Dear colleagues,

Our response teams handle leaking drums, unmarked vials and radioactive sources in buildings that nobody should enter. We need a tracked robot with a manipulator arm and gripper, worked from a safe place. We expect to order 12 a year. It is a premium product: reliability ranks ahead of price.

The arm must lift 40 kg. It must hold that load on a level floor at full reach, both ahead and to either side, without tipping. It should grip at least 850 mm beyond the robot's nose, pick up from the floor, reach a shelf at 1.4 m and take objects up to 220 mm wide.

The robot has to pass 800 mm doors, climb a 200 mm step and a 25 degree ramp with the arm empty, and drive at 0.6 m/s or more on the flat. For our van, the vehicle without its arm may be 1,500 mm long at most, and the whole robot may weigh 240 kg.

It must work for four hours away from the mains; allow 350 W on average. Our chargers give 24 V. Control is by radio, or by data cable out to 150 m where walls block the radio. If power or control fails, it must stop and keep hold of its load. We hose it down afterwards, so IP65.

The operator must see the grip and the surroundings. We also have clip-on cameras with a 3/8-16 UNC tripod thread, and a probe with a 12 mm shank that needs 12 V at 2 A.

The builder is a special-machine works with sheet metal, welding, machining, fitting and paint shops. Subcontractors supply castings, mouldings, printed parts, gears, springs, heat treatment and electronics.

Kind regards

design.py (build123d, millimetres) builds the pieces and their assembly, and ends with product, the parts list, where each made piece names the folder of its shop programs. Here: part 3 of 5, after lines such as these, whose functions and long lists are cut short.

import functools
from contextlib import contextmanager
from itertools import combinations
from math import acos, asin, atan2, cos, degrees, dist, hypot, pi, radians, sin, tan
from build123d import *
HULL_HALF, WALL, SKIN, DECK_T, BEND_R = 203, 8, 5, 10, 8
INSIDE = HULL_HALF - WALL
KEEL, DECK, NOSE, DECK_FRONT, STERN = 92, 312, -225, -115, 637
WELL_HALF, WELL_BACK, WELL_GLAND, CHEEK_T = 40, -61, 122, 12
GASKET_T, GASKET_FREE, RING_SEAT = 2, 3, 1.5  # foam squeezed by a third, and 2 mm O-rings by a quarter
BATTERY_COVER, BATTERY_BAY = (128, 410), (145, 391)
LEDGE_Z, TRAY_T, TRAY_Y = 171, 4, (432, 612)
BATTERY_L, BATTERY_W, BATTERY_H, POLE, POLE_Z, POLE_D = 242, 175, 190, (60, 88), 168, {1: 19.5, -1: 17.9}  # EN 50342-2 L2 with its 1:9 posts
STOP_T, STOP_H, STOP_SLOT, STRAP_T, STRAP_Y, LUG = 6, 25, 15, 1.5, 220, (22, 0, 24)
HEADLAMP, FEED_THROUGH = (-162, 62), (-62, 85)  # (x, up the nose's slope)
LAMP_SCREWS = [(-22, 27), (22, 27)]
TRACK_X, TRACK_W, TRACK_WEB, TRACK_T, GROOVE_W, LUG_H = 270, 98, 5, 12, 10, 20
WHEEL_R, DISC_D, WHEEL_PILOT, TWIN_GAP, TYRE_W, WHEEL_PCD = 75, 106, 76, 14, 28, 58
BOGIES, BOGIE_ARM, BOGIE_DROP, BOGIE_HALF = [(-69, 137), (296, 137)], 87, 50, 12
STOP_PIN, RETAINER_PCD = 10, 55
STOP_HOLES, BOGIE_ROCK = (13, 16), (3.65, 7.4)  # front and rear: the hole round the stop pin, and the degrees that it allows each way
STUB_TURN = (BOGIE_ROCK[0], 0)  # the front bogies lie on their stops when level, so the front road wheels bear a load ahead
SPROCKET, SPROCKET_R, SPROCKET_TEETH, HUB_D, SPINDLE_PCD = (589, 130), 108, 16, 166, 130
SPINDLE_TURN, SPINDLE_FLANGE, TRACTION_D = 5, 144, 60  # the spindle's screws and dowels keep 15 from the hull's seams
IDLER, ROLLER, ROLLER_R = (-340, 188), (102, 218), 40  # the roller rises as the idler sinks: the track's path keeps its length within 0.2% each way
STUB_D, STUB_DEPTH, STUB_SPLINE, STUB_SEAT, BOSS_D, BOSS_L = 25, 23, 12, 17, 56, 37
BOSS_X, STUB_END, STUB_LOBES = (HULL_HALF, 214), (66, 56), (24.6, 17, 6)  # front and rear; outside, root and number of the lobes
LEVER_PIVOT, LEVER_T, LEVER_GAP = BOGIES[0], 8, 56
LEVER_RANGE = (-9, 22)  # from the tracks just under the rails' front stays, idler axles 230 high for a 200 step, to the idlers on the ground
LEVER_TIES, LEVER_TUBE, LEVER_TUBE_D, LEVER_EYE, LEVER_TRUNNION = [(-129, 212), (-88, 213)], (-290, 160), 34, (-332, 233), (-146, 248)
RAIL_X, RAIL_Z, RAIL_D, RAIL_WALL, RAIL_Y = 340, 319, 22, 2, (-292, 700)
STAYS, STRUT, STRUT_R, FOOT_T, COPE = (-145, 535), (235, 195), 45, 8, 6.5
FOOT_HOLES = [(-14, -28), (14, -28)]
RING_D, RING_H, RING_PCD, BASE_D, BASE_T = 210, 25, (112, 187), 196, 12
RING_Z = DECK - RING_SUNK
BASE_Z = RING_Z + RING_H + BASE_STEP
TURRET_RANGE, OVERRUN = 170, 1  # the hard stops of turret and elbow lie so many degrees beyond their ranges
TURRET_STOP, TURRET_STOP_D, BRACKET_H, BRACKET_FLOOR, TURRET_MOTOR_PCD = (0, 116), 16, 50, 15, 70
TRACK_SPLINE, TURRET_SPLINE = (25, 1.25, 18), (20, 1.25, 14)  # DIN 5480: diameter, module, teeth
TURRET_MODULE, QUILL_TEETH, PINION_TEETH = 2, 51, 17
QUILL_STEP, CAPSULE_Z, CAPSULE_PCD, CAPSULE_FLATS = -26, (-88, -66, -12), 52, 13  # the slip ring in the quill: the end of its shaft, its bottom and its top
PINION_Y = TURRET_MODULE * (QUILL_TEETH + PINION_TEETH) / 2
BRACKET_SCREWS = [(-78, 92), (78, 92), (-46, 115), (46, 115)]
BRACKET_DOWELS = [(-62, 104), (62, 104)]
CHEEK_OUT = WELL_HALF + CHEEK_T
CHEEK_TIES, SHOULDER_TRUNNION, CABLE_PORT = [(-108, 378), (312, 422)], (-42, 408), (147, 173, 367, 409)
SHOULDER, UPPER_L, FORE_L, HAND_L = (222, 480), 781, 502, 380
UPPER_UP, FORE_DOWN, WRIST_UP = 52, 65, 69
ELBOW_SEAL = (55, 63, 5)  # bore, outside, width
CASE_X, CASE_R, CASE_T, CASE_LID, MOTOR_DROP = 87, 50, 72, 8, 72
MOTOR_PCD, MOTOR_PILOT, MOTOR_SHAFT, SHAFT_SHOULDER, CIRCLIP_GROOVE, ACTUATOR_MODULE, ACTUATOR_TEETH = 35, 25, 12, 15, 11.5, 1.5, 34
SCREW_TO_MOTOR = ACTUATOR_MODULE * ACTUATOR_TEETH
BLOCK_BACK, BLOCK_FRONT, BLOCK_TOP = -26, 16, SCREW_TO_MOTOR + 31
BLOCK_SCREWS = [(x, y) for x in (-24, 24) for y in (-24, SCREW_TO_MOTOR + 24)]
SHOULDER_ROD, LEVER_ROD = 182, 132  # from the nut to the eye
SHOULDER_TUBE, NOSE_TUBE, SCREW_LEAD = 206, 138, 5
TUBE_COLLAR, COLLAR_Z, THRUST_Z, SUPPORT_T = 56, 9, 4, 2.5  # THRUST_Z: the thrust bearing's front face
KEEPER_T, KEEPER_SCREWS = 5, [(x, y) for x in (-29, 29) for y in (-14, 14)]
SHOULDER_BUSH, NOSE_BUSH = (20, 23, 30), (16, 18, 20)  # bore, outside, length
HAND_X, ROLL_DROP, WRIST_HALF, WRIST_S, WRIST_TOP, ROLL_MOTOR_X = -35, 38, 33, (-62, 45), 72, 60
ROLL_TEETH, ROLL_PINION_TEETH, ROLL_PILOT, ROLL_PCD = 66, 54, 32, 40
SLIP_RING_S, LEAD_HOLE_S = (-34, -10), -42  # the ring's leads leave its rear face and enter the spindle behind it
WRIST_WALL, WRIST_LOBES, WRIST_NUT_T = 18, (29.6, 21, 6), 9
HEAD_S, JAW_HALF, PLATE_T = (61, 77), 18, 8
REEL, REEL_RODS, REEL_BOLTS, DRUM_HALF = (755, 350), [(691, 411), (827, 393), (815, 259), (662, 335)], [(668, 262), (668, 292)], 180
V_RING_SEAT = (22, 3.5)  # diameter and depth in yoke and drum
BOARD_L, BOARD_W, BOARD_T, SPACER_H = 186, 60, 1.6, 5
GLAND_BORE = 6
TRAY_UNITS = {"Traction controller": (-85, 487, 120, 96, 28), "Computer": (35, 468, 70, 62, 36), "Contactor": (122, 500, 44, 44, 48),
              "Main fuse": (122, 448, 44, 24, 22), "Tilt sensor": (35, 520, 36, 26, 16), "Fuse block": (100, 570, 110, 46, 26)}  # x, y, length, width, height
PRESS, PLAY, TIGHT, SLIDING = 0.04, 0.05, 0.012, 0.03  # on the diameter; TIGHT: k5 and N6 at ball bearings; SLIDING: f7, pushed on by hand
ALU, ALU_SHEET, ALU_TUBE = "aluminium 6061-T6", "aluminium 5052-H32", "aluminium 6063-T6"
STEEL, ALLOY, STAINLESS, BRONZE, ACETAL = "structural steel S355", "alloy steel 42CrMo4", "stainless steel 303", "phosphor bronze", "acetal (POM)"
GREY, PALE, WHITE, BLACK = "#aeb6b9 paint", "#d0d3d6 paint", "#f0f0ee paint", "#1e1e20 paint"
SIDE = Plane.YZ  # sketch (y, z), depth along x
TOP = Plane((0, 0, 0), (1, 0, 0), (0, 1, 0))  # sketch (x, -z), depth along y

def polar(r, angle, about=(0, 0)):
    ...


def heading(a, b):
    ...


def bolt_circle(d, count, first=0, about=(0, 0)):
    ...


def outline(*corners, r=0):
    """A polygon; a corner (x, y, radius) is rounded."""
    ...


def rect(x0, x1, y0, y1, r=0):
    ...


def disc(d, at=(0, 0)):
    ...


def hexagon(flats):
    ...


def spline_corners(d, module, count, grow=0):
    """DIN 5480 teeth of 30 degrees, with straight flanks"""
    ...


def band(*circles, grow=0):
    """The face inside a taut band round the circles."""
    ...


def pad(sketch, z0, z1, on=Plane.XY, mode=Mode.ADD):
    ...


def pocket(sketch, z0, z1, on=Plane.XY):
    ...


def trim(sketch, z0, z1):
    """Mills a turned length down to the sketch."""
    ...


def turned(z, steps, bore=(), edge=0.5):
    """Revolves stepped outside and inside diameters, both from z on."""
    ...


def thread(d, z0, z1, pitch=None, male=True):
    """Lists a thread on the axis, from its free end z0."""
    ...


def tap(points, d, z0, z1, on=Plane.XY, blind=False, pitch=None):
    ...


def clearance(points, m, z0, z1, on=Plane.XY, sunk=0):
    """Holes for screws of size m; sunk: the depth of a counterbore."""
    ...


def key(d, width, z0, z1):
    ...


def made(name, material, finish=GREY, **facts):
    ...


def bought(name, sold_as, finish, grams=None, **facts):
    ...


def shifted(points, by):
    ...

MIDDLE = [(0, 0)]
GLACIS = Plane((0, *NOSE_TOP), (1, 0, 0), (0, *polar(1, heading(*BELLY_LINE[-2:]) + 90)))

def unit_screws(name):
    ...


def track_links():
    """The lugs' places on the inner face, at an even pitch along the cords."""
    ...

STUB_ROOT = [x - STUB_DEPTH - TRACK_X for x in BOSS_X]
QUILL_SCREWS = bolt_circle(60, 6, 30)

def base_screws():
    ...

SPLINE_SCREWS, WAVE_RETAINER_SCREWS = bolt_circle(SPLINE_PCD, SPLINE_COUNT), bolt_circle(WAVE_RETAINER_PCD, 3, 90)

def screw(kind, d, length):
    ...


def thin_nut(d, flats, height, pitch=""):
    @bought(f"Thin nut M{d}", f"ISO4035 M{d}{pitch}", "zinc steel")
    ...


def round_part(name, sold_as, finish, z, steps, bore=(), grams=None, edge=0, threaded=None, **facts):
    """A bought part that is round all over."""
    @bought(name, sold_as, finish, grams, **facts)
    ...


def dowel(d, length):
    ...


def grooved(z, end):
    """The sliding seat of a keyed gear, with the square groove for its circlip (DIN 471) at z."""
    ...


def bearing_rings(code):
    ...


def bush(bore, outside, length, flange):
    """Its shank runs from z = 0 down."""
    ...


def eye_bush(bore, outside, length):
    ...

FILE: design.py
# ======== Bought units; a motor's shaft points along +z from its face at z = 0
def gearmotor(name, sold_as, finish, grams, steps, pilot=MOTOR_PILOT, shaft=(MOTOR_SHAFT, 21, 4, 9), holes=(MOTOR_PCD, 4), spline=None, hub=16):
    """steps: (diameter, length) of gearbox, motor, brake and encoder, from the face back. shaft: diameter, length, and the key's width and length unless it is splined.
    hub: the length of the gear's seat, from the shaft's shoulder to the circlip."""
    ends = [-sum(length for _, length in steps[:k]) for k in range(len(steps) + 1)]

    @bought(name, sold_as, finish, grams)
    def make_gearmotor():
        with BuildPart() as part:
            turned(ends[-1], [(d, end, 1) for (d, _), end in zip(steps, ends)][::-1] + [(pilot - PLAY, 2)], [(0, -12), ((shaft[0] if spline else SHAFT_SHOULDER) + PLAY, 2, 0)])
            tap(bolt_circle(holes[0], 4, 45), holes[1], 0, -2.5 * holes[1])
        return part.part

    @bought(f"{name} shaft", sold_as, "steel", round(shaft[0] ** 2 / 5))
    def make_gearmotor_shaft():
        with BuildPart() as part:
            turned(-11.9, [shaft] if spline else [(SHAFT_SHOULDER, shaft[1] - hub, 0.2), *grooved(shaft[1], shaft[1] + 3)])
            if spline:
                trim(outline(*spline_corners(*spline)), 2.5, shaft[1])
                tap(MIDDLE, 8, shaft[1], shaft[1] - 19)  # DIN 332 centre thread
            else:
                key(shaft[0], shaft[2], shaft[1] - 1 - shaft[3], shaft[1] - 1)
        return part.part


SERVO = "with spring brake and multi-turn absolute encoder on CAN"
# Its 55 W of loss at full load pass through the gearbox, bedded in thermal paste, and the spindle into the hull.
gearmotor("Traction motor", "geared brushless servo motor 24 V 400 W, size 60, 1.27 Nm at 3000 rpm, 5000 rpm at most, planetary gearbox 80:1, 80 Nm, splined shaft W25, with spring brake and serial absolute encoder",
          "#2b2c30 paint", 5000, [(70, 72), (TRACTION_D, 116), (58, 30), (44, 28)], 40, (25, 24), (56, 5), TRACK_SPLINE)
gearmotor("Turret motor", f"geared DC motor 24 V 150 W, planetary gearbox 400:1, 110 Nm, 176 Nm peak, splined shaft W20, {SERVO}", "#2b2c30 paint", 4600,
          [(80, 76), (74, 44), (60, 20), (44, 12)], 40, (20, 43), (TURRET_MOTOR_PCD, 6), TURRET_SPLINE)
ARM_MOTOR, ARM_CAN = "geared DC motor 24 V 150 W 6 A IP65, 0.175 Nm at 7000 rpm", [(40, 71), (36, 26)]
gearmotor("Shoulder motor", f"{ARM_MOTOR}, planetary gearbox 100:1, 15 Nm, {SERVO}", "#2c3260 paint", 1200, [(42, 50), *ARM_CAN])
gearmotor("Lever motor", f"geared DC motor 24 V 70 W 3 A IP65, 0.085 Nm at 7000 rpm, planetary gearbox 100:1, 15 Nm, {SERVO}", "#2b2c30 paint", 930, [(42, 50), (40, 44), (36, 22)])
for arm_motor, gearing in (("Elbow motor", 9), ("Wrist motor", 6)):
    gearmotor(arm_motor, f"{ARM_MOTOR}, planetary gearbox {gearing}:1, {SERVO}", "#2b2c30 paint", 980, [(42, 36), *ARM_CAN], shaft=(MOTOR_SHAFT, 20, 4, 9), hub=10)
gearmotor("Roll motor", "geared DC motor 24 V 30 W 1.4 A IP65, 0.085 Nm at 3000 rpm, 52 mm planetary gearbox 488:1, 30 Nm, 45 Nm peak, with load-holding no-back brake and a boot for its tags", "stainless steel", 1150,
          [(52, 66), (41, 40)], ROLL_PILOT, (MOTOR_SHAFT, 19, 4, 15), (ROLL_PCD, 5))

TAPER = "taper roller bearing 32906 30 x 47 x 12"  # 27 kN static, against 13 kN at the wrist's peak; the cup's back is at z = 0
round_part("Bearing 32906 inner", TAPER, "steel", 0, [(38, 6.3), (42.6, 12)], [(30, 12)])
round_part("Bearing 32906 outer", TAPER, "steel", 0, [(47, 12)], [(38.6, 6), (43.2, 12)])
SLEW = "crossed roller slewing bearing RU148 90 x 210 x 25, sealed"


@bought("Slewing bearing outer", SLEW, "#b4b9bb zinc steel", 3100)
def make_slewing_bearing_outer():
    with BuildPart() as part:
        turned(0, [(RING_D, RING_H, 0.5)], [(148.4, RING_H)])
        clearance(bolt_circle(RING_PCD[1], 12, 15), 8, RING_H, 0, sunk=9)
    return part.part


@bought("Slewing bearing inner", SLEW, "steel", 1800)
def make_slewing_bearing_inner():
    with BuildPart() as part:
        turned(0, [(148, RING_H)], [(90, RING_H)])
        tap(base_screws(), 8, RING_H, 6)
    return part.part


WAVE = "strain wave reducer set, high-torque size 25, 160:1, 140 Nm mean, 229 Nm repeated peak"


@bought("Circular spline", WAVE, "steel", 230)
def make_circular_spline():
    with BuildPart() as part:
        turned(42, [(85 - PLAY, 54)], [(63, 54)])
        clearance(SPLINE_SCREWS, 4, 54, 42, sunk=4)
    return part.part


@bought("Flexspline", WAVE, "steel", 140)
def make_flexspline():
    with BuildPart() as part:
        turned(15, [(38, 17), (62.6, 54)], [(20, 29), (61, 54)], edge=0)
        pocket(hexagon(22), 15, 29)
    return part.part


@bought("Wave generator", WAVE, "steel", 190)
def make_wave_generator():
    with BuildPart() as part:
        turned(43, [(60.8, 53), (20, 58), *grooved(68, CASE_T + 5)])
        key(MOTOR_SHAFT, 4, 59, 67)
    return part.part


def screw_set(name, sold_as, end, grams):
    @bought(name, sold_as, "steel", grams)
    def make_actuator_screw():
        with BuildPart() as part:
            turned(-45, [(MOTOR_SHAFT, THRUST_Z), (20, end), (23, end + 3)])
            thread(12, -45, -37, 1)
            pocket(rect(3.5, 7.5, -2, 2), -36, -24)
        return part.part
    round_part(f"{name} nut", sold_as, "bronze", -30, [(38, 0), (26, 12)], [(20.1, 12)], 220, 0.5, (26, 12, 0, 1.5))


@bought("Screw key", "parallel key DIN 6885 B 4 x 4 x 12", "steel")
def make_screw_key():
    with BuildPart() as part:
        pad(rect(3.5, 7.5, -2, 2), -36, -24)
    return part.part


screw_set("Ball screw", "ball screw 20 x 5 x 183 with nut and stop collar, ends machined", 187, 465)
screw_set("Nose screw", "ball screw 20 x 5 x 114 with nut and stop collar, ends machined", 118, 305)
# It spreads the thrust bearing's pull over 270 mm2 of the tube: 57 MPa at 15.5 kN.
round_part("Support ring", "hardened support ring DIN 988 S 35 x 45 x 2.5", "steel", THRUST_Z, [(45, THRUST_Z + SUPPORT_T)], [(35, THRUST_Z + SUPPORT_T)])

GRIP_DRIVE = "geared DC motor 24 V 40 W, planetary gearbox 100:1 with shaft seal, IP65 at its face, lead screw Tr10 x 2 with flanged and threaded nut, 5.6 kN"


@bought("Grip motor", GRIP_DRIVE, "#2b2c30 paint", 380)
def make_grip_motor():
    with BuildPart() as part:
        turned(-84, [(30, -40), (32, 0)], [(0, -12), (10 + PLAY, 0)])
        tap(bolt_circle(26, 4, 45), 3, 0, -7)
    return part.part


round_part("Grip screw", GRIP_DRIVE, "steel", -11.9, [(10, 125), (8, 136)], grams=80)
round_part("Grip nut", GRIP_DRIVE, "bronze", -13, [(15, -8), (18 + PRESS, 8), (22, 11)], [(10.1, 11)], 35, threaded=(15, -13, -8, 1))
# The nut's flange shuts the jaws; this lock nut on its tail opens them, with 40 MPa of shear in the thread at 5.6 kN.
round_part("Crosshead nut", "lock nut KM2 M15 x 1, stainless", "stainless steel", 0, [(25, 5)], [(15, 5)], threaded=(15, 0, 5, 1, False))
round_part("Crosshead pin", "hardened dowel pin ISO 8734, 8 x 36, stainless", "stainless steel", -JAW_HALF, [(8 + TIGHT, JAW_HALF)], edge=0.8)
GIMBAL = "hollow-shaft geared DC motor 24 V 5 W, gearbox 100:1, 1 Nm, IP65"
round_part("Camera motor", GIMBAL, "#2b2c30 paint", -18, [(36 + PRESS, 0)], [(9, -10), (14 + PLAY, 0)], 90)
round_part("Camera motor shaft", GIMBAL, "steel", -9.9, [(14, 0), (14 + PRESS, 12)], [(9, 12)], 15)
for camera, kind in (("Gripper camera", "colour camera 12 V 2 W with lamp, IP67"), ("Rear camera", "colour zoom camera 12 V 3 W with microphone, IP67")):
    round_part(camera, kind, "black plastic", -26, [(18.9, 0)], [(0, -1), (12, 0)], 45)
SLIP_RING = "slip ring, 5 ways of 3 A, bore 45, with leads from its rear face and brush block"
round_part("Slip ring", SLIP_RING, "brass", SLIP_RING_S[0], [(53, SLIP_RING_S[1])], [(45.1, SLIP_RING_S[1])], 40)


@bought("Brush block", SLIP_RING, "black plastic", 20)
def make_brush_block():
    with BuildPart() as part:
        pad(rect(-15, 15, 26.6, 36), -33, -15)
    return part.part


CAPSULE = "capsule slip ring 42 x 54 with leads: 4 ways of 20 A, 2 of 5 A, and screened ways for CAN and video"


@bought("Turret slip ring", CAPSULE, "aluminium", 190)
def make_turret_slip_ring():
    _, bottom, top = CAPSULE_Z
    with BuildPart() as part:
        turned(bottom, [(40, QUILL_STEP - 3), (60, QUILL_STEP), (42 - 2 * PLAY, top)], [(18 + PLAY, -50), (0, top)])
        clearance(bolt_circle(CAPSULE_PCD, 3, 30), 3, QUILL_STEP - 3, QUILL_STEP)
    return part.part


@bought("Turret slip ring shaft", CAPSULE, "stainless steel", 60)
def make_turret_slip_ring_shaft():
    with BuildPart() as part:
        turned(CAPSULE_Z[0], [(18, -50.1)])
        trim(rect(-10, 10, -CAPSULE_FLATS / 2, CAPSULE_FLATS / 2), CAPSULE_Z[0], CAPSULE_Z[1] - 2)
    return part.part


REEL_RING = "pancake slip ring, 2 ways, bore 23.5"
round_part("Reel slip ring rotor", REEL_RING, "black plastic", DRUM_HALF + 4, [(60, DRUM_HALF + 12)], [(23.6, DRUM_HALF + 12)], 50)
round_part("Reel slip ring stator", REEL_RING, "black plastic", DRUM_HALF + 12.3, [(60, HULL_HALF)], [(34, HULL_HALF)], 60)


@bought("Tether", "tether cable, twisted pair, 3.4 mm x 200 m, wound", "#bdb6a4 plastic", 4200)
def make_tether():
    turns = 36
    step = 2 * DRUM_HALF / turns
    with BuildPart() as part:
        revolve(Plane.XZ * outline((35, DRUM_HALF), (35, -DRUM_HALF), *[(58.5 if k % 3 else 56, step * k / 3 - DRUM_HALF) for k in range(3 * turns + 1)]), Axis.Z)
    return part.part


round_part("Stop pin", "hardened dowel pin ISO 8734, 10 x 50", "steel", -24.2, [(STOP_PIN + TIGHT, 25.8)], edge=1)

round_part("Turret stop pin", "grooved pin ISO 8741, 16 x 60, stainless", "stainless steel", 0, [(TURRET_STOP_D + 2 * PRESS, 60)], edge=1)
round_part("Washer M16", "ISO7089 M16", "zinc steel", 0, [(30, 3)], [(17, 3)])
round_part("Lever shim", "shim rings DIN 988 25 x 35, stacked to leave 0.2 of play", "stainless steel", 0, [(35, 1.3)], [(25.1, 1.3)])
round_part("Wrist shim", "shim ring DIN 988 30 x 42 x 1", "steel", 0, [(42, 1)], [(30.1, 1)])
round_part("Wrist nut", "lock nut KMK3 M17 x 1 with locking insert and grub screw", "steel", 0, [(28, WRIST_NUT_T)], [(17, WRIST_NUT_T)], threaded=(17, 0, WRIST_NUT_T, 1, False))
round_part("Wrist seal", "V-ring seal VA-50", "black rubber", -8, [(62, -3.5), (57, -1), (62, 1)], [(51.5, -2), (55, 1)], material="rubber NBR")  # drawn free
round_part("Trunnion bush", "plain bearing, PTFE-lined bronze, 16 x 18 x 10", "bronze", 29.5, [(18.07, 39.5)], [(16, 39.5)], material=BRONZE)
round_part("Access plug", "blanking plug M32 x 1.5 with O-ring, IP68", GREY, -WALL, [(32, 0), (37, 2, 0.5)], [(0, -2), (10, 2)], 25, threaded=(32, -WALL, 0, 1.5))
round_part("Battery vent", "bulkhead vent M12 x 1.5 with flame arrester and 4 mm hose nipple, IP67", "black plastic", -14, [(9, -10), (12, 0), (17, 7, 1)], [(4, 4), (0, 7)], 6, threaded=(12, -10, 0, 1.5))
round_part("Tube grommet", "cable bush 14 x 9", "#5a2a22 rubber", 22, [(14.2, 32), (18, 44, 2)], [(9, 44)], material="rubber EPDM")
round_part("Hub seal", "double-lip shaft seal 85 x 100 x 9", "black rubber", 0, [(100, 9)], [(85, 9)], material="rubber NBR")
round_part("Elbow seal", "shaft seal 55 x 63 x 5", "black rubber", 0, [ELBOW_SEAL[1:]], [ELBOW_SEAL[::2]], material="rubber NBR")
round_part("Camera seal", "V-ring seal VA-14", "black rubber", -0.4, [(20, 0.6), (17, 1.6), (19, 1 + V_RING_SEAT[1])], [(15, 0.6), (13.6, 1 + V_RING_SEAT[1])], material="rubber NBR")  # drawn free
round_part("Turret grommet", "split cable grommet 42 mm, potted round its bundle", "black rubber", -10, [(42.4, 0), (46, 2)], [(8.2, -2), (18, 2)], material="rubber EPDM")
round_part("Rod wiper", "rod wiper 40 x 44 x 5", "black rubber", 0, [(44, 5)], [(39.8, 5)], material="rubber NBR")
round_part("Spindle grommet", "cable bush 10 x 7", "black rubber", 19, [(10.1, 21.9)], [(7, 21.9)], material="rubber EPDM")
round_part("Lock nut", "lock nut KM7 M35 x 1.5", "steel", 0, [(41, 1), (52, 8)], [(35, 8)], threaded=(35, 0, 8, 1.5, False))
round_part("Shaft plug", "snap-in blanking plug 40 mm", "#161616 plastic", -CASE_LID - 2, [(40.7, -CASE_LID, 0.4), (40.09, 0), (50, 4, 1)], [(37.5, 0), (0, 2.5), (34, 4)], material="PA6")
round_part("Rail plug", "tube end plug 22 x 2", "#b8bbbd plastic", -12, [(RAIL_D - 2 * RAIL_WALL + 0.09, 0), (RAIL_D, 1), (RAIL_D, 3, 1)], material="HDPE")
round_part("Board spacer", "nylon spacer 6 x 3.2 x 5", "white plastic", 0, [(6, SPACER_H)], [(3.2, SPACER_H)], material="PA6")
round_part("Thumb screw", "knurled thumb screw M6 x 12", "#7a1612 plastic", -9, [(6, 3), (12, 8), (24, 26, 2)], grams=12, threaded=(6, -9, 3))
round_part("Tool socket", "panel socket 2-pole 12 V 2 A with sealing cap", "stainless steel", -6, [(12, 0), (26, 8), (32, 46, 3)], grams=70, threaded=(12, -6, 0, 1))
round_part("Stop button", "latching emergency stop switch 24 V 5 A, IP65, with plug socket", "#a51c1c plastic", -28, [(20, -8), (22, 0), (28, 4), (18, 10), (36, 20, 3)], grams=60, threaded=(22, -8, 0, 1))
round_part("Isolator", "battery isolator switch 24 V 100 A, IP65", "#a51c1c plastic", -30, [(22, -10), (24, 0), (36, 6), (20, 24, 2)], grams=130, threaded=(24, -10, 0, 1.5))
round_part("Charge socket", "charging socket 2-pole 24 V 16 A with cap, IP67", "black plastic", -22, [(22, -10), (24, 0), (32, 18, 2)], grams=50, threaded=(24, -10, 0, 1.5))
round_part("Aerial", "stub aerial with coax lead, IP67", "#3a3b3c plastic", -10, [(10, 0), (16, 5), (13, 26, 2)], grams=20, threaded=(10, -10, 0, 1))
round_part("Breather", "membrane vent M12 x 1.5, IP68", "black plastic", -10, [(12, 0), (17, 7, 1)], grams=4, threaded=(12, -10, 0, 1.5))  # evens the hull's pressure
round_part("Gasket stop", "spacer ring 8 x 5.3 x 2", "stainless steel", 0, [(8, GASKET_T)], [(5.3, GASKET_T)])
round_part("Reel drag", "felt friction ring 60 x 34 x 20", "#8a8a86 felt", DRUM_HALF + 4, [(60, DRUM_HALF + 24)], [(34, DRUM_HALF + 24)], material="felt")


@bought("Port ring", "ORING 32x2", "black rubber", material="rubber EPDM")
def make_port_ring():
    with BuildPart() as part:
        Torus(17, 1)
    return part.part


@bought("Spindle ring", "ORING 38x2", "black rubber", material="rubber NBR")
def make_spindle_ring():
    with BuildPart() as part:
        Torus(20, 1)
    return part.part


@bought("Cheek ring", "ORING 44x2.5", "black rubber", material="rubber NBR")
def make_cheek_ring():
    with BuildPart() as part:  # greased, between beam and turret cheek
        Torus(23.25, 1.25)
    return part.part


@bought("Case ring", "ORING 33x3.5", "black rubber", material="rubber NBR")
def make_case_ring():
    with BuildPart() as part:  # greased, between beam cover and gear case
        Torus(18.25, 1.75)
    return part.part


@bought("Gland", "cable gland M12 x 1.5 for 4 to 6.5 mm, IP68", "nickel", 12)
def make_gland():
    with BuildPart() as part:
        turned(-8, [(12, 0), (14, 15, 2)], [(GLAND_BORE, 15)])
        thread(12, -8, 0, 1.5)
        for z in (0, 6):
            pad(Face(hexagon(15).outer_wire(), [disc(12).outer_wire()]), z, z + 4)
    return part.part


@bought("Tie mount", "cable tie mount 19 x 19, self-adhesive", "#c9cccd plastic", 1, material="PA6")
def make_tie_mount():
    with BuildPart() as part:
        pad(rect(-9.5, 9.5, -9.5, 9.5), 0, 1.5)
        pad(outline((-5, 0), (-5, -5), (5, -5), (5, 0), (2.5, 0), (2.5, -3.5), (-2.5, -3.5), (-2.5, 0)), -3, 3, TOP)
    return part.part


@bought("Radio", "radio modem and video transmitter 24 V 15 W, IP65", GREY, 650)
def make_radio():
    with BuildPart() as part:
        pad(rect(-55, 55, -40, 40, 4), 0, 45)
        pocket(Face(disc(36).outer_wire(), [disc(30.6).outer_wire()]), 0, RING_SEAT)
        tap([(-36, 0), (36, 0)], 5, 0, 10)
    return part.part


@bought("Headlamp", "LED lamp 24 V 6 W with lead, IP67", WHITE, 110)
def make_headlamp():
    with BuildPart() as part:
        pad(rect(-28, 28, -20, 33, 4), 0, 4)
        pad(outline((-20, 4), (20, 4), (20, 18, 3), (-11, 29, 3)), -27, 27, SIDE)
        clearance(LAMP_SCREWS, 4, 4, 0)
    return part.part


round_part("Lamp elbow", "potted swivel elbow feed-through M12 x 1.5, 2 leads, IP68", "black plastic", -8, [(12, 0), (18, 16, 3)], grams=10, threaded=(12, -8, 0, 1.5))


@bought("Motor strap", "cable tie 8 x 300", "black plastic", 4, material="PA6", flexible=True)
def make_motor_strap():
    rounds = (0, 0, 24), (0, SCREW_TO_MOTOR, 20)
    with BuildPart() as part:
        pad(band(*rounds, grow=1.5), 0, 8)
        pocket(band(*rounds), 0, 8)
    return part.part


def battery_post(sign):
    return Solid.make_cone(POLE_D[sign] / 2, POLE_D[sign] / 2 - 1, 18)


@bought("Battery", "lithium iron phosphate battery 12.8 V 72 Ah in L2 case, with 100 A management for two in series, steel ballast to 18 kg and central vent", "#232427 plastic", 18000)
def make_battery():
    with BuildPart() as part:
        pad(rect(-BATTERY_W / 2, BATTERY_W / 2, -BATTERY_L / 2, BATTERY_L / 2, 8), 0, BATTERY_H)
        for sign in POLE_D:
            pocket(rect(35, BATTERY_W, sign * 65, sign * BATTERY_L), POLE_Z, BATTERY_H)
            add(Pos(POLE[0], sign * POLE[1], POLE_Z) * battery_post(sign))
    return part.part


def pole_clamp(sign):
    name = "Plus clamp" if sign > 0 else "Minus clamp"

    @bought(name, f"battery post clip for the {POLE_D[sign]} mm post, with pinch bolt and M8 terminal screw", "nickel", 70)
    def make_pole_clamp():
        with BuildPart() as part:
            pad(band((0, 0, 14), (LUG[0], 0, 9)), 3, 17)
            pad(rect(-21, -10, -9, 9, 2), 3, 17)
            pad(disc(18, LUG[:2]), 17, LUG[2])
            add(battery_post(sign), mode=Mode.SUBTRACT)
            pocket(rect(-22, 0, -1, 1), 3, 17)
            pad(disc(6, (-16, -10)), -13, 13, TOP)
            tap([LUG[:2]], 8, LUG[2], 8)
        return part.part
    return name


@made("Battery stop", ALU_SHEET)
def make_battery_stop():
    with BuildPart() as part:  # welded along its back and its ends, clear of the battery
        pad(outline((-45, 0), (45, 0), (45, STOP_H, 5), (-45, STOP_H, 5)), 0, STOP_T)
        pocket(rect(-15, 15, STOP_SLOT - 6, STOP_SLOT, 2), 0, STOP_T)
    return part.part


@bought("Battery strap", "lashing strap 25 mm with cam buckle, 2.5 kN", "black fabric", 70, material="fabric")
def make_battery_strap():
    side = BATTERY_W + STRAP_T
    with BuildPart() as part:
        pad(rect(-side, side, STOP_H, BATTERY_H + STRAP_T), -12.5, 12.5)
        pocket(rect(-BATTERY_W, BATTERY_W, 0, BATTERY_H), -12.5, 12.5)
        for way in (-1, 1):
            pad(rect(way * BATTERY_W, way * (side + STOP_T + STRAP_T), STOP_SLOT - STRAP_T, STOP_H + STRAP_T), -12.5, 12.5)
            pocket(rect(way * side, way * (side + STOP_T), STOP_SLOT, STOP_H), -12.5, 12.5)
        pad(rect(-20, 20, BATTERY_H, BATTERY_H + 10, 2), -16, 16)
    return part.part


@bought("Battery pad", "closed-cell EPDM foam block 320 x 50 x 40, 50 kPa at 25%", "black foam", 60, material="foam")
def make_battery_pad():
    with BuildPart() as part:  # drawn as the cover squeezes it on the batteries
        pad(rect(-160, 160, -25, 25), 0, 27.5)
    return part.part


def tray_unit(name, sold_as, finish, grams):
    x, y, length, width, height = TRAY_UNITS[name]

    @bought(name, sold_as, finish, grams)
    def make_tray_unit():
        with BuildPart() as part:
            pad(rect(-length / 2 - 10, length / 2 + 10, -width / 2, width / 2, 2), 0, 3)
            pad(rect(-length / 2, length / 2, -width / 2, width / 2, 2), 3, height)
            clearance(shifted(unit_screws(name), (-x, -y)), 4, 3, 0)
        return part.part


tray_unit("Traction controller", "two-channel brushless motor controller 24 V 2 x 60 A with brake outputs, stop input and CAN", "#30343a paint", 650)
tray_unit("Computer", "control computer 24 V 10 W with CAN, tether modem, video inputs, lamp output and 3 A watchdog relay", "aluminium", 380)
tray_unit("Contactor", "DC contactor 100 A, coil 24 V 4 W", "black plastic", 320)
tray_unit("Main fuse", "fuse holder with MIDI fuse 80 A", "black plastic", 70)
tray_unit("Tilt sensor", "roll, pitch and condensation sensor 24 V with CAN", "#c87820 plastic", 60)
tray_unit("Fuse block", "split-bus fuse block 24 V 100 A with return bar: fuses of 30 A (each track), 20 A (each board), 15 A (charger), 5 A (computer) and 3 x 3 A (logic, brakes)", "black plastic", 260)


# ======== Putting it together
# Threads get medium locking compound, which also seals those that pass the hull; metal lids, flanges and the camera motors' seats get liquid gasket. Keyed gears slide
# on to their shafts by hand, between a shoulder and a circlip. The turnbuckles are set to 500 N, and take up 13 mm as the chains wear. Hull, lever frame and turret are
# welded in jigs, and their seats and bores are cut afterwards. The belly's edges at the stern and round the well are dressed to R0.5 by hand,
# with the seams beside them, before painting. The drive boards are lacquered.
# Each matched set is screwed together on the bench before coating, drilled and reamed for its dowels through all its pieces, and marked for set and turn.
MATCHED_SETS = [("Elbow sleeve", "Elbow cam", "Forearm"), ("Right beam", "Right beam cover", "Elbow stop")]
PLACES, HOLDS, MOTORS, BODIES, STEPS = {}, {}, {}, {"hull": []}, [[]]
JOINS, JOINTS, COUPLES, LOOPS, STOPS, DRIVES = [], [], [], [], [], []
HOME, OVER = Location(), Rot(180, 0, 0)
X, Y, Z, DOWN = (1, 0, 0), (0, 1, 0), (0, 0, 1), (0, 0, -1)
SIDES = {1: "left", -1: "right"}


def up(z, turn=0):
    return Pos(0, 0, z) * Rot(0, 0, turn)


def across(x, at=(0, 0), turn=0):
    """A side view's frame: its z runs along the product's x."""
    return Location(Plane((x, *at), Y, X)) * Rot(0, 0, turn)


def facing(side):
    return HOME if side > 0 else OVER


def point(frame, p=(0, 0, 0)):
    return [round(v, 3) for v in (frame * Pos(*p)).position]


def direction(frame, way=Z):
    return [round(v, 6) for v in (frame * Pos(*way)).position - frame.position]


def copy_of(name, frame, body):
    PLACES.setdefault(name, []).append(frame)
    BODIES.setdefault(body, []).append(copy := f"{name}-{len(PLACES[name])}")
    return copy


def step(copies, way, travel, **more):
    STEPS[-1].append({"put": copies, **(more or {"from": way, "travel": travel})})


def put(name, frame, body, way=Z, travel=80, joins=(), how=None, **more):
    """Fits one copy, which comes from `way` in its own frame."""
    copy = copy_of(name, frame, body)
    step([copy], direction(frame, way), travel, **more)
    JOINS.extend([copy, other, how] for other in joins)
    return copy


def put_unit(parts, frame, way=Z, travel=80):
    """Fits the parts (name, body) of one bought unit together."""
    copies = [copy_of(name, frame, body) for name, body in parts]
    step(copies, direction(frame, way), travel)
    return copies


def screws(kind, d, length, frame, points, z, body, side=1):
    """Screws whose heads bear at z in the frame, driven from its +z side, or from the other."""
    copies = [copy_of(screw(kind, d, length), frame * Pos(*p, z) * facing(side), body) for p in points]
    step(copies, direction(frame * facing(side)), length + 2)
    return copies


def bearing(code, frame, shaft_body, housing_body, way=Z, shaft=None, housing=None):
    inner, outer = put_unit(zip(bearing_rings(code), (shaft_body, housing_body)), frame, way)
    JOINS.extend([ring, mate, "press"] for ring, mate in ((inner, shaft), (outer, housing)) if mate)
    return inner, outer


@contextmanager
def group(name, way=None, travel=150, **more):
    STEPS.append([])
    yield
    steps = STEPS.pop()
    STEPS[-1].append({"group": name, "steps": steps})
    step([f"@{name}"], way, travel, **more)


def joint(name, on, frame, way=Z, kind="hinge", moves=None, **more):
    JOINTS.append({"name": name, "type": kind, "on": on, "moves": moves or name, "at": point(frame), "axis": direction(frame, way), **more})


def couple(follows, drive, between, **more):
    COUPLES.append({"follows": follows, "drive": drive, "between": between, **more})


def drive(name, motor, rated, peak, speed, brake=True, **more):
    MOTORS[name] = motor[0]
    DRIVES.append({"joint": name, "by": motor, "rated": rated, "peak": peak, "speed": speed, "brake": brake, **more})


def tie(name, frame, on, body, bundle, **more):
    """A tie mount on the frame's face, for a bundle that runs along its x."""
    HOLDS[name] = {"tie": put("Tie mount", frame, body, Z, 30, [on], "glue", **more), "at": point(frame, (0, 0, 5.2 + bundle / 2)), "along": direction(frame, X)}


def gland(name, frame, body):
    HOLDS[name] = {"by": put("Gland", frame, body, Z, 25), "at": point(frame, (0, 0, 5)), "along": direction(frame)}


def build_hull():
    belly = put("Belly", HOME, "hull")
    walls = [put("Well wall", across(x), "hull", (0, 0, side), 200, [belly], "weld") for side, x in ((1, WELL_HALF), (-1, -CHEEK_OUT))]
    back = put("Well back", Location(Plane.XZ.offset(-WELL_BACK - SKIN)), "hull", DOWN, 80, [belly, *walls], "weld")
    sides = [put("Side plate", across(x), "hull", (0, 0, side), 80, [belly], "weld") for side, x in ((1, INSIDE), (-1, -HULL_HALF))]
    stern = put("Stern plate", Location(Plane.XZ.offset(-STERN)), "hull", DOWN, 80, [belly, *sides], "weld")
    for side, plate in zip(SIDES, sides):
        put("Tray ledge", Location(Plane((side * INSIDE, 490, LEDGE_Z), (-side, 0, 0), (0, -side, 0))), "hull", (0, -1, 0), 200, [plate], "weld")
        for pivot, x, turn in zip(BOGIES, BOSS_X, STUB_TURN):
            put("Axle boss", across(side * x, pivot, turn) * facing(side), "hull", DOWN, 60, [plate], "weld")
    for side in SIDES:
        for y in (STRAP_Y, 372):
            put("Battery stop", Location(Plane((side * (BATTERY_W + STRAP_T), y, KEEL + SKIN), (0, side, 0), (side, 0, 0))), "hull", Y, 250, [belly], "weld")
        for x in (-100, 100):
            put("Battery stop", Location(Plane((x, sum(BATTERY_BAY) / 2 + side * (BATTERY_L / 2 + 1), KEEL + SKIN), (-side, 0, 0), (0, side, 0))), "hull", Y, 250, [belly], "weld")
    put("Deck", up(DECK - DECK_T), "hull", Z, 80, [*sides, stern, belly, *walls, back], "weld")
    for name, side, z, bundle in (("arm", 1, 235, 10.5), ("turret", -1, 250, 7.5), ("lever", -1, 215, 6)):
        for place, y in (("front", 130), ("rear", 405)):
            tie(f"{name} {place}", across(side * INSIDE, (y, z)) * facing(-side), sides[side < 0], "hull", bundle, path=[[-side * 40, 0, 0], [0, 250 - y, 0], [0, 0, 130]])
    gland("well gland", Location(Plane((0, WELL_BACK, WELL_GLAND), X, (0, -1, 0))), "hull")
    put("Lamp elbow", Location(GLACIS) * Pos(*FEED_THROUGH), "hull", Z, 20)
    put("Headlamp", lamp := Location(GLACIS) * Pos(*HEADLAMP), "hull", Z, 30)
    screws("Button", 4, 10, lamp, LAMP_SCREWS, 4, "hull")


def build_actuator(name, on, trunnion, eye, motor_up, motor, spindle, tube, tube_end, rod, rod_length, liner, way):
    """A screw actuator on trunnions; gives its motor."""
    frame = across(0, trunnion, heading(trunnion, eye)) * Location(Plane((0, 0, 0), (0, 0, -motor_up), X))
    case, ram, turning, rotor = (f"{name} {part}" for part in ("actuator", "rod", "screw", "motor"))
    beside, nut_at = frame * Pos(0, SCREW_TO_MOTOR), frame * up(dist(trunnion, eye) - rod_length)
    with group(case, way, 300):
        block = put("Actuator block", frame, case)
        for side in SIDES:
            put("Trunnion bush", frame * Rot(0, 90 * side, 0), case, Z, 20, [block], "press")
        with group(turning, direction(frame), 100):
            shaft, nut = copy_of(spindle, frame * up(0, 90), turning), copy_of(f"{spindle} nut", nut_at, ram)
            inner, outer = (copy_of(ring, frame * up(-21), body) for ring, body in zip(bearing_rings("ZKLN1242"), (turning, case)))
            step([shaft, nut], direction(frame), 80)
            put("Support ring", frame, case, DOWN, 60)
            step([inner, outer], direction(frame, DOWN), 60)
        JOINS.extend([[inner, shaft, "press"], [outer, block, "press"]])
        put("Screw key", frame * up(0, 90), turning, X, 10, path=[direction(frame, (0, 4, 0)), direction(frame, (0, 0, -40))])
        wheel = put("Actuator gear", frame * up(-37, 90), turning, DOWN)
        put(thin_nut(12, 18, 6, "x1"), frame * up(-43), turning, DOWN)
        pair = put_unit([(motor, case), (f"{motor} shaft", rotor)], beside * up(-16) * OVER, DOWN)
        PLACES[f"{motor} shaft"][-1] = beside * up(-16, 90 + 180 / ACTUATOR_TEETH) * OVER
        screws("Cap", 4, 12, beside, bolt_circle(MOTOR_PCD, 4, 45), BLOCK_BACK + 4.5, case, -1)
        pinion = put("Actuator gear", beside * up(-37, 90 + 180 / ACTUATOR_TEETH), rotor, DOWN)
        put("Circlip 12", beside * up(-38), rotor, DOWN, 10)
        put("Actuator cover", frame, case, DOWN)
        screws("Cap", 4, 25, frame, BLOCK_SCREWS, -44, case, -1)
        pusher = put(rod, nut_at, ram, Z, 200)
        put(eye_bush(*liner), nut_at * up(rod_length) * Rot(0, 90, 0), ram, Z, 50, [pusher], "press")
        sleeve = put(tube, frame, case, Z, 380)
        put("Tube keeper", frame * up(BLOCK_FRONT), case, Z, 380)
        screws("Cap", 5, 14, frame, KEEPER_SCREWS, BLOCK_FRONT + KEEPER_T, case)
        put("Rod wiper", frame * up(tube_end - 5), case, Z, 200, [sleeve], "press")
        put("Motor strap", frame * up(60), case, joins=[sleeve, pair[0]], how="tie", in_place="tied")
    joint(case, on, across(0, trunnion))
    joint(ram, case, nut_at, kind="slide")
    joint(turning, case, frame)
    joint(rotor, case, beside * up(-16))
    couple(turning, ram, [shaft, nut], ratio=-360 / SCREW_LEAD, unit=True)
    couple(rotor, turning, [pinion, wheel], ratio=-1)
    return pair


def build_lever():
    motor = build_actuator("lever", "hull", LEVER_TRUNNION, LEVER_EYE, 1, "Lever motor", "Nose screw", "Nose tube", NOSE_TUBE, "Nose rod", LEVER_ROD, NOSE_BUSH, (0, -1, 0))
    for side in SIDES:
        put("Trunnion pin", across(0, LEVER_TRUNNION) * facing(side), "hull", Z, 200)
        put("Access plug", across(side * HULL_HALF, LEVER_TRUNNION) * facing(side), "hull", Z, 20)
    with group("lever frame", (0, -1, 0), 420):
        tube = put("Lever tube", across(0, LEVER_TUBE), "lever")
        cranks = [put("Lever crank", across(side * 20 - LEVER_T / 2), "lever", (0, 0, side), 220, [tube], "weld") for side in SIDES]
        plates = [put("Inner lever", across(side * (TRACK_X - LEVER_GAP - LEVER_T / 2) - LEVER_T / 2), "lever", (0, 0, side), 80, [tube], "weld") for side in SIDES]
        for side, plate in zip(SIDES, plates):
            for p in LEVER_TIES + [ROLLER]:
                put("Lever tie", across(side * TRACK_X, p) * facing(side), "lever", Z, 80, [plate], "weld")
        for side, plate in zip(SIDES, plates):
            put(bush(STUB_D, 28, LEVER_T, 1.5), across(side * (TRACK_X - LEVER_GAP - LEVER_T), LEVER_PIVOT) * facing(-side), "lever", Z, 40, [plate], "press")
    for side in SIDES:
        put("Lever shim", across(side * HULL_HALF, LEVER_PIVOT) * facing(side), "hull", (0, -side, 0))
    put("Crank pin", across(0, LEVER_EYE), "lever", Z, 80, cranks[:1], "press")
    joint("lever", "hull", across(0, LEVER_PIVOT), range=LEVER_RANGE)
    LOOPS.append({"between": ["lever rod", "lever"], "at": [0, *LEVER_EYE], "axis": X})
    drive("lever", motor, 700, 1000, 2.8)  # 0.085 Nm x 100 at 70% on the screw push 6.7 kN, 117 from the axis


def build_wheel(kind, frame, body, label):
    with group(label, direction(frame), 80):
        wheel = put(kind, frame, body)
        tyre = put("Tyre", frame, body, Z, 60, [wheel], "glue")
    screws("Button", 5, 12, frame, bolt_circle(WHEEL_PCD, 3), 40, body)
    return tyre


def build_running_gear(side):
    hand, out, wheels = SIDES[side], (side, 0, 0), {}
    at = lambda p, turn=0: across(side * TRACK_X, p, turn) * facing(side)
    for end, rocker, pivot, root, turn, rock in zip(("front", "rear"), ("Front bogie", "Bogie"), BOGIES, STUB_ROOT, STUB_TURN, BOGIE_ROCK):
        bogie, frame = f"{hand} {end} bogie", across(side * TRACK_X, pivot) * Rot(0, 90 - 90 * side, 0)
        socket = frame * up(0, side * turn)
        stub = put(f"{end.title()} stub axle", socket, "hull")
        put(screw("Cap", 8, 30), socket * up(root + STUB_SEAT), "hull", Z, 180)
        with group(bogie, out, 200):
            arm = put(rocker, frame, bogie)
            for face in (HOME, OVER):
                put("Bogie sleeve", frame * face, bogie, Z, 40, [arm], "press")
            for way in (-side, side):
                eye = frame * Pos(way * BOGIE_ARM, -BOGIE_DROP)
                wheel, hub = f"{hand} wheel {len(wheels) + 1}", eye * up(0, 50 * len(wheels))
                inner, _ = bearing("3204", hub * up(-10.3), wheel, bogie, housing=arm)
                put("Bearing retainer", eye, bogie)
                screws("Button", 4, 12, eye, bolt_circle(RETAINER_PCD, 3, 90), BOGIE_HALF + 5, bogie)
                put("Wheel axle", hub, wheel, Z, 80, [inner], "press")
                put("Wheel flange", hub * OVER, wheel)
                wheels[wheel] = [build_wheel("Wheel disc", hub * face, wheel, f"{wheel} {label}") for label, face in (("outer", HOME), ("inner", OVER))]
                joint(wheel, bogie, hub * facing(side))
        pin = put("Stop pin", socket * Rot(-90, 0, 0), "hull", Z, 55, [stub], "press")
        joint(bogie, "hull", across(side * TRACK_X, pivot), range=[turn - rock, turn + rock], holds_by="load")
        STOPS.extend({"joint": bogie, "at": turn + way * rock, "between": [arm, pin]} for way in (-1, 1))
    roller, idler, sprocket, rotor = (f"{hand} {part}" for part in ("roller", "idler", "sprocket", "traction motor"))
    wheels[roller] = [put("Top roller", at(ROLLER), roller, Z, 150)]
    with group(f"{hand} outer lever", out):
        plate = put("Outer lever", across(side * (TRACK_X + LEVER_GAP + LEVER_T / 2) - LEVER_T / 2), "lever")
        put(bush(STUB_D, 28, LEVER_T, 1.5), at(LEVER_PIVOT) * up(LEVER_GAP + LEVER_T), "lever", Z, 40, [plate], "press")
    screws("Button", 8, 20, across(0), LEVER_TIES + [ROLLER], side * (TRACK_X + LEVER_GAP + LEVER_T), "lever", side)
    for pivot, z in zip(BOGIES, STUB_END):
        put("Washer M16", at(pivot) * up(z), "hull")
        put("Hex screw M16x20", at(pivot) * up(z + 3), "hull", Z, 25)
    with group(idler, (0, -1, 0)):
        hub = put("Idler hub", at(IDLER), idler)
        put("Distance tube", at(IDLER), "lever")
        rings = [bearing("6004", at(IDLER) * face * up(22), "lever", idler, housing=hub)[0] for face in (HOME, OVER)]
        put("Idler axle", at(IDLER), "lever", Z, 160, rings, "press")
        wheels[idler] = [build_wheel("Idler disc", at(IDLER) * face, idler, f"{idler} {label}") for label, face in (("outer", HOME), ("inner", OVER))]
        for face in (HOME, OVER):
            put("Idler spacer", at(IDLER) * face, "lever")
    for face in (HOME, OVER):
        put(screw("Set", 6, 40), at(IDLER) * face * Pos(-8, 0, LEVER_GAP + LEVER_T / 2) * Rot(0, -90, 0), "lever")
        put(thin_nut(16, 24, 8), at(IDLER) * face * up(LEVER_GAP + LEVER_T), "lever", Z, 30)
    flange, toothed = at(SPROCKET, SPINDLE_TURN) * up(HULL_HALF - TRACK_X), at(SPROCKET, track_links()[0][1])
    for p in bolt_circle(SPINDLE_PCD, 2, 90):
        put(dowel(8, 16), flange * Pos(*p, -WALL), "hull", Z, 20, ["Side plate-1" if side > 0 else "Side plate-2"], "press")
    with group(rotor, out, 260):
        spindle = put("Drive spindle", flange, "hull")
        motor = put_unit([("Traction motor", "hull"), ("Traction motor shaft", sprocket)], flange * up(75), DOWN, 140)
        PLACES["Traction motor shaft"][-1] = at(SPROCKET) * up(HULL_HALF - TRACK_X + 75)
        screws("Cap", 5, 14, flange, bolt_circle(56, 4, 45), 79.5, "hull")
    screws("Cap", 6, 16, flange, bolt_circle(SPINDLE_PCD, 6), 8, "hull")
    with group(sprocket, out):
        hub = put("Sprocket hub", at(SPROCKET), sprocket)
        rims = [put("Sprocket rim", toothed * face, sprocket, Z, 80, [hub], "glue") for face in (HOME, OVER)]
        bearing("6816", at(SPROCKET) * up(4), "hull", sprocket, DOWN, spindle, hub)
        put("Bearing spacer", at(SPROCKET) * up(-18), sprocket, DOWN)
        bearing("6816", at(SPROCKET) * up(-28), "hull", sprocket, DOWN, spindle, hub)
        put("Hub seal", at(SPROCKET) * up(-39), sprocket, DOWN, 40, [hub], "press")
    put("End washer", at(SPROCKET) * up(32), sprocket, Z, 20)
    screws("Button", 8, 16, at(SPROCKET), MIDDLE, 35, sprocket)
    put("Sprocket cover", at(SPROCKET) * up(40), sprocket)
    screws("Button", 4, 10, at(SPROCKET), bolt_circle(104, 6), 44, sprocket)
    carcass = put("Track carcass", across(side * TRACK_X), "hull", in_place="wound")
    track = put("Track", across(side * TRACK_X), "hull", joins=[carcass], how="overmould", in_place="wound")  # endless: it is slipped on with the idler drawn back, and runs with the wheels
    for name, on, p in ((roller, "lever", ROLLER), (idler, "lever", IDLER), (sprocket, "hull", SPROCKET)):
        joint(name, on, across(side * TRACK_X, p))
    for name, tyres in wheels.items():
        couple(name, sprocket, [tyres[0], rims[0]], belt=track)
    drive(sprocket, motor, 80, 160, 360)  # 1.27 Nm x 80 at 80%, up to 0.43 m/s; 0.7 m/s (4800 rpm) up to 50 Nm. Level ground takes 14 Nm, a skid turn 56, a 30 degree slope 79


def build_rail(side):
    wall = across(side * HULL_HALF) * Rot(0, 90 - 90 * side, 0)
    feet = [wall * Pos(side * y, RAIL_Z) for y in STAYS] + [wall * Pos(side * STRUT[0], STRUT[1]) * up(0, 180)]
    along = Location(Plane((side * RAIL_X, 0, RAIL_Z), X, Y))
    with group(f"{SIDES[side]} rail", (side, 0, 0), 200):
        rail = put("Rail", along, "hull")
        tubes = [put("Rail stay", Location(Plane((side * RAIL_X, y, RAIL_Z), Y, (-side, 0, 0))), "hull", Z, 40, [rail], "weld") for y in STAYS]
        strut = Location(Plane((side * RAIL_X, STRUT[0], RAIL_Z), (0, -side, 0), DOWN))
        with group(f"{SIDES[side]} strut", DOWN, 40):
            tubes.append(put("Rail strut", strut, "hull", Z, 40, [rail], "weld"))
            put("Rail collar", strut * up(16), "hull", DOWN, 50, tubes[-1:], "weld")
        put("Rail collar", PLACES["Rail stay"][-1] * up(RAIL_X - HULL_HALF - FOOT_T - 36), "hull", Z, 40, [tubes[1]], "weld")
        for foot, tube in zip(feet, tubes):
            put("Rail foot", foot, "hull", DOWN, 40, [tube], "weld")
        for end in (up(RAIL_Y[0]) * OVER, up(RAIL_Y[1])):
            put("Rail plug", along * end, "hull", Z, 40, [rail], "press")
    for foot in feet:
        screws("Button", 6, 14, foot, FOOT_HOLES, FOOT_T, "hull")


def fit_batteries():
    batteries = []
    for side in SIDES:
        frame = Pos(side * BATTERY_W / 2, sum(BATTERY_BAY) / 2) * up(KEEL + SKIN, 90 - 90 * side)
        batteries.append(put("Battery", frame, "hull", Z, 260, ["Belly-1"], "rests"))
        for sign in POLE_D:
            put(pole_clamp(sign), frame * Pos(POLE[0], sign * POLE[1]) * up(POLE_Z, 90 * sign), "hull", Z, 60, batteries[-1:], "clamp")
    put("Battery strap", Pos(0, STRAP_Y, KEEL + SKIN) * Location(Plane.XZ), "hull", joins=["Battery stop-1", "Battery stop-5"], how="tie", in_place="tied")
    put("Battery pad", Pos(0, 280, KEEL + SKIN + BATTERY_H), "hull", Z, 60, batteries, "rests")


def build_turret():
    bracket = up(DECK - DECK_T - BRACKET_H)
    axis = bracket * Pos(0, PINION_Y) * up(0, 90)
    with group("quill", path=[[0, 0, -40], [0, 260, 0], [0, 0, 130]]):
        quill = put("Turret quill", centre := up(BASE_Z, 90), "turret")
        put_unit([("Turret slip ring", "turret"), ("Turret slip ring shaft", "hull")], centre, DOWN)
        screws("Button", 3, 8, centre, bolt_circle(CAPSULE_PCD, 3, 30), QUILL_STEP - 3, "turret", -1)
    with group("turret drive", path=[[0, 0, -1], [0, 190, 0], [0, 0, 260]]):
        holder = put("Turret motor bracket", bracket, "hull")
        lower, _ = bearing("6005", axis * up(3), "turret motor", "hull", housing=holder)
        motor = put_unit([("Turret motor", "hull"), ("Turret motor shaft", "turret motor")], axis, DOWN)
        screws("Cap", 6, 20, axis, bolt_circle(TURRET_MOTOR_PCD, 4, 45), BRACKET_FLOOR - 7, "hull")
    for p in BRACKET_DOWELS:
        put(dowel(8, 18), Pos(*p, DECK - 18), "hull", Z, 30, ["Deck-1"], "press")
    screws("Button", 6, 20, HOME, BRACKET_SCREWS, DECK, "hull")
    with group("turret pinion", Z, 80):
        pinion = put("Turret pinion", axis * up(3), "turret motor", joins=[lower], how="glue")  # its lower journal slides in; medium-strength retaining compound keeps the ring from creeping
        bearing("6005", axis * up(46), "turret motor", "hull", Z, pinion, "Deck-1")
    pin = put("Turret stop pin", Pos(*TURRET_STOP, DECK - 23), "hull", Z, 40, ["Deck-1"], "press")
    fit_batteries()
    put_unit([("Slewing bearing outer", "hull"), ("Slewing bearing inner", "turret")], up(RING_Z))
    screws("Cap", 8, 25, HOME, bolt_circle(RING_PCD[1], 12, 15), RING_Z + RING_H - 9, "hull")
    with group("turret", Z):
        base = put("Turret base", up(BASE_Z), "turret")
        dog = put("Turret dog", up(BASE_Z), "turret", (0, -1, 0), 40, [base], "weld")
        cheeks = [put(name, across(x), "turret", Y, 80, [base], "weld") for name, x in (("Left cheek", WELL_HALF), ("Right cheek", -CHEEK_OUT))]
        for name, p, angle, bundle in (("turret", (75, 378), 0, 10), ("actuator", (105, 425), -35, 6), ("shoulder", polar(34, 140, SHOULDER), 118, 6)):
            tie(name, across(WELL_HALF, p, angle) * OVER, cheeks[0], "turret", bundle)
    screws("Cap", 8, 25, HOME, QUILL_SCREWS, BASE_Z + BASE_T, "turret")
    screws("Button", 8, 25, HOME, base_screws(), BASE_Z + BASE_T, "turret")
    grommet = put("Turret grommet", up(BASE_Z + BASE_T), "turret", Z, 30, [base], "press")
    HOLDS["quill"] = {"by": grommet, "at": (0, 0, BASE_Z + BASE_T - 4), "along": Z}
    for p in CHEEK_TIES:
        put("Cheek tie", across(0, p), "turret", Y)
    for side in SIDES:
        screws("Button", 8, 25, across(0), CHEEK_TIES, side * CHEEK_OUT, "turret", side)
    joint("turret", "hull", up(RING_Z + RING_H / 2), range=[-TURRET_RANGE, TURRET_RANGE])
    STOPS.extend({"joint": "turret", "at": way * (TURRET_RANGE + OVERRUN), "between": [dog, pin]} for way in (-1, 1))
    joint("turret motor", "hull", axis)
    couple("turret motor", "turret", [pinion, quill], ratio=-QUILL_TEETH / PINION_TEETH)
    drive("turret", motor, 300, 400, 15)
    return cheeks


UPPER = across(0, SHOULDER, 180 - UPPER_UP)
ELBOW = UPPER * Pos(UPPER_L, 0)
FORE = ELBOW * up(0, UPPER_UP + FORE_DOWN)
WRIST = FORE * Pos(FORE_L, 0)
HAND = WRIST * up(0, -WRIST_UP)
ROLL = HAND * Location(Plane((0, ROLL_DROP, HAND_X), Z, X))
GRIP = ROLL * Location(Plane((0, 0, 0), Z, Y))
CHAIN_SHAFTS = {1: "wrist drive shaft", -1: "elbow drive shaft"}
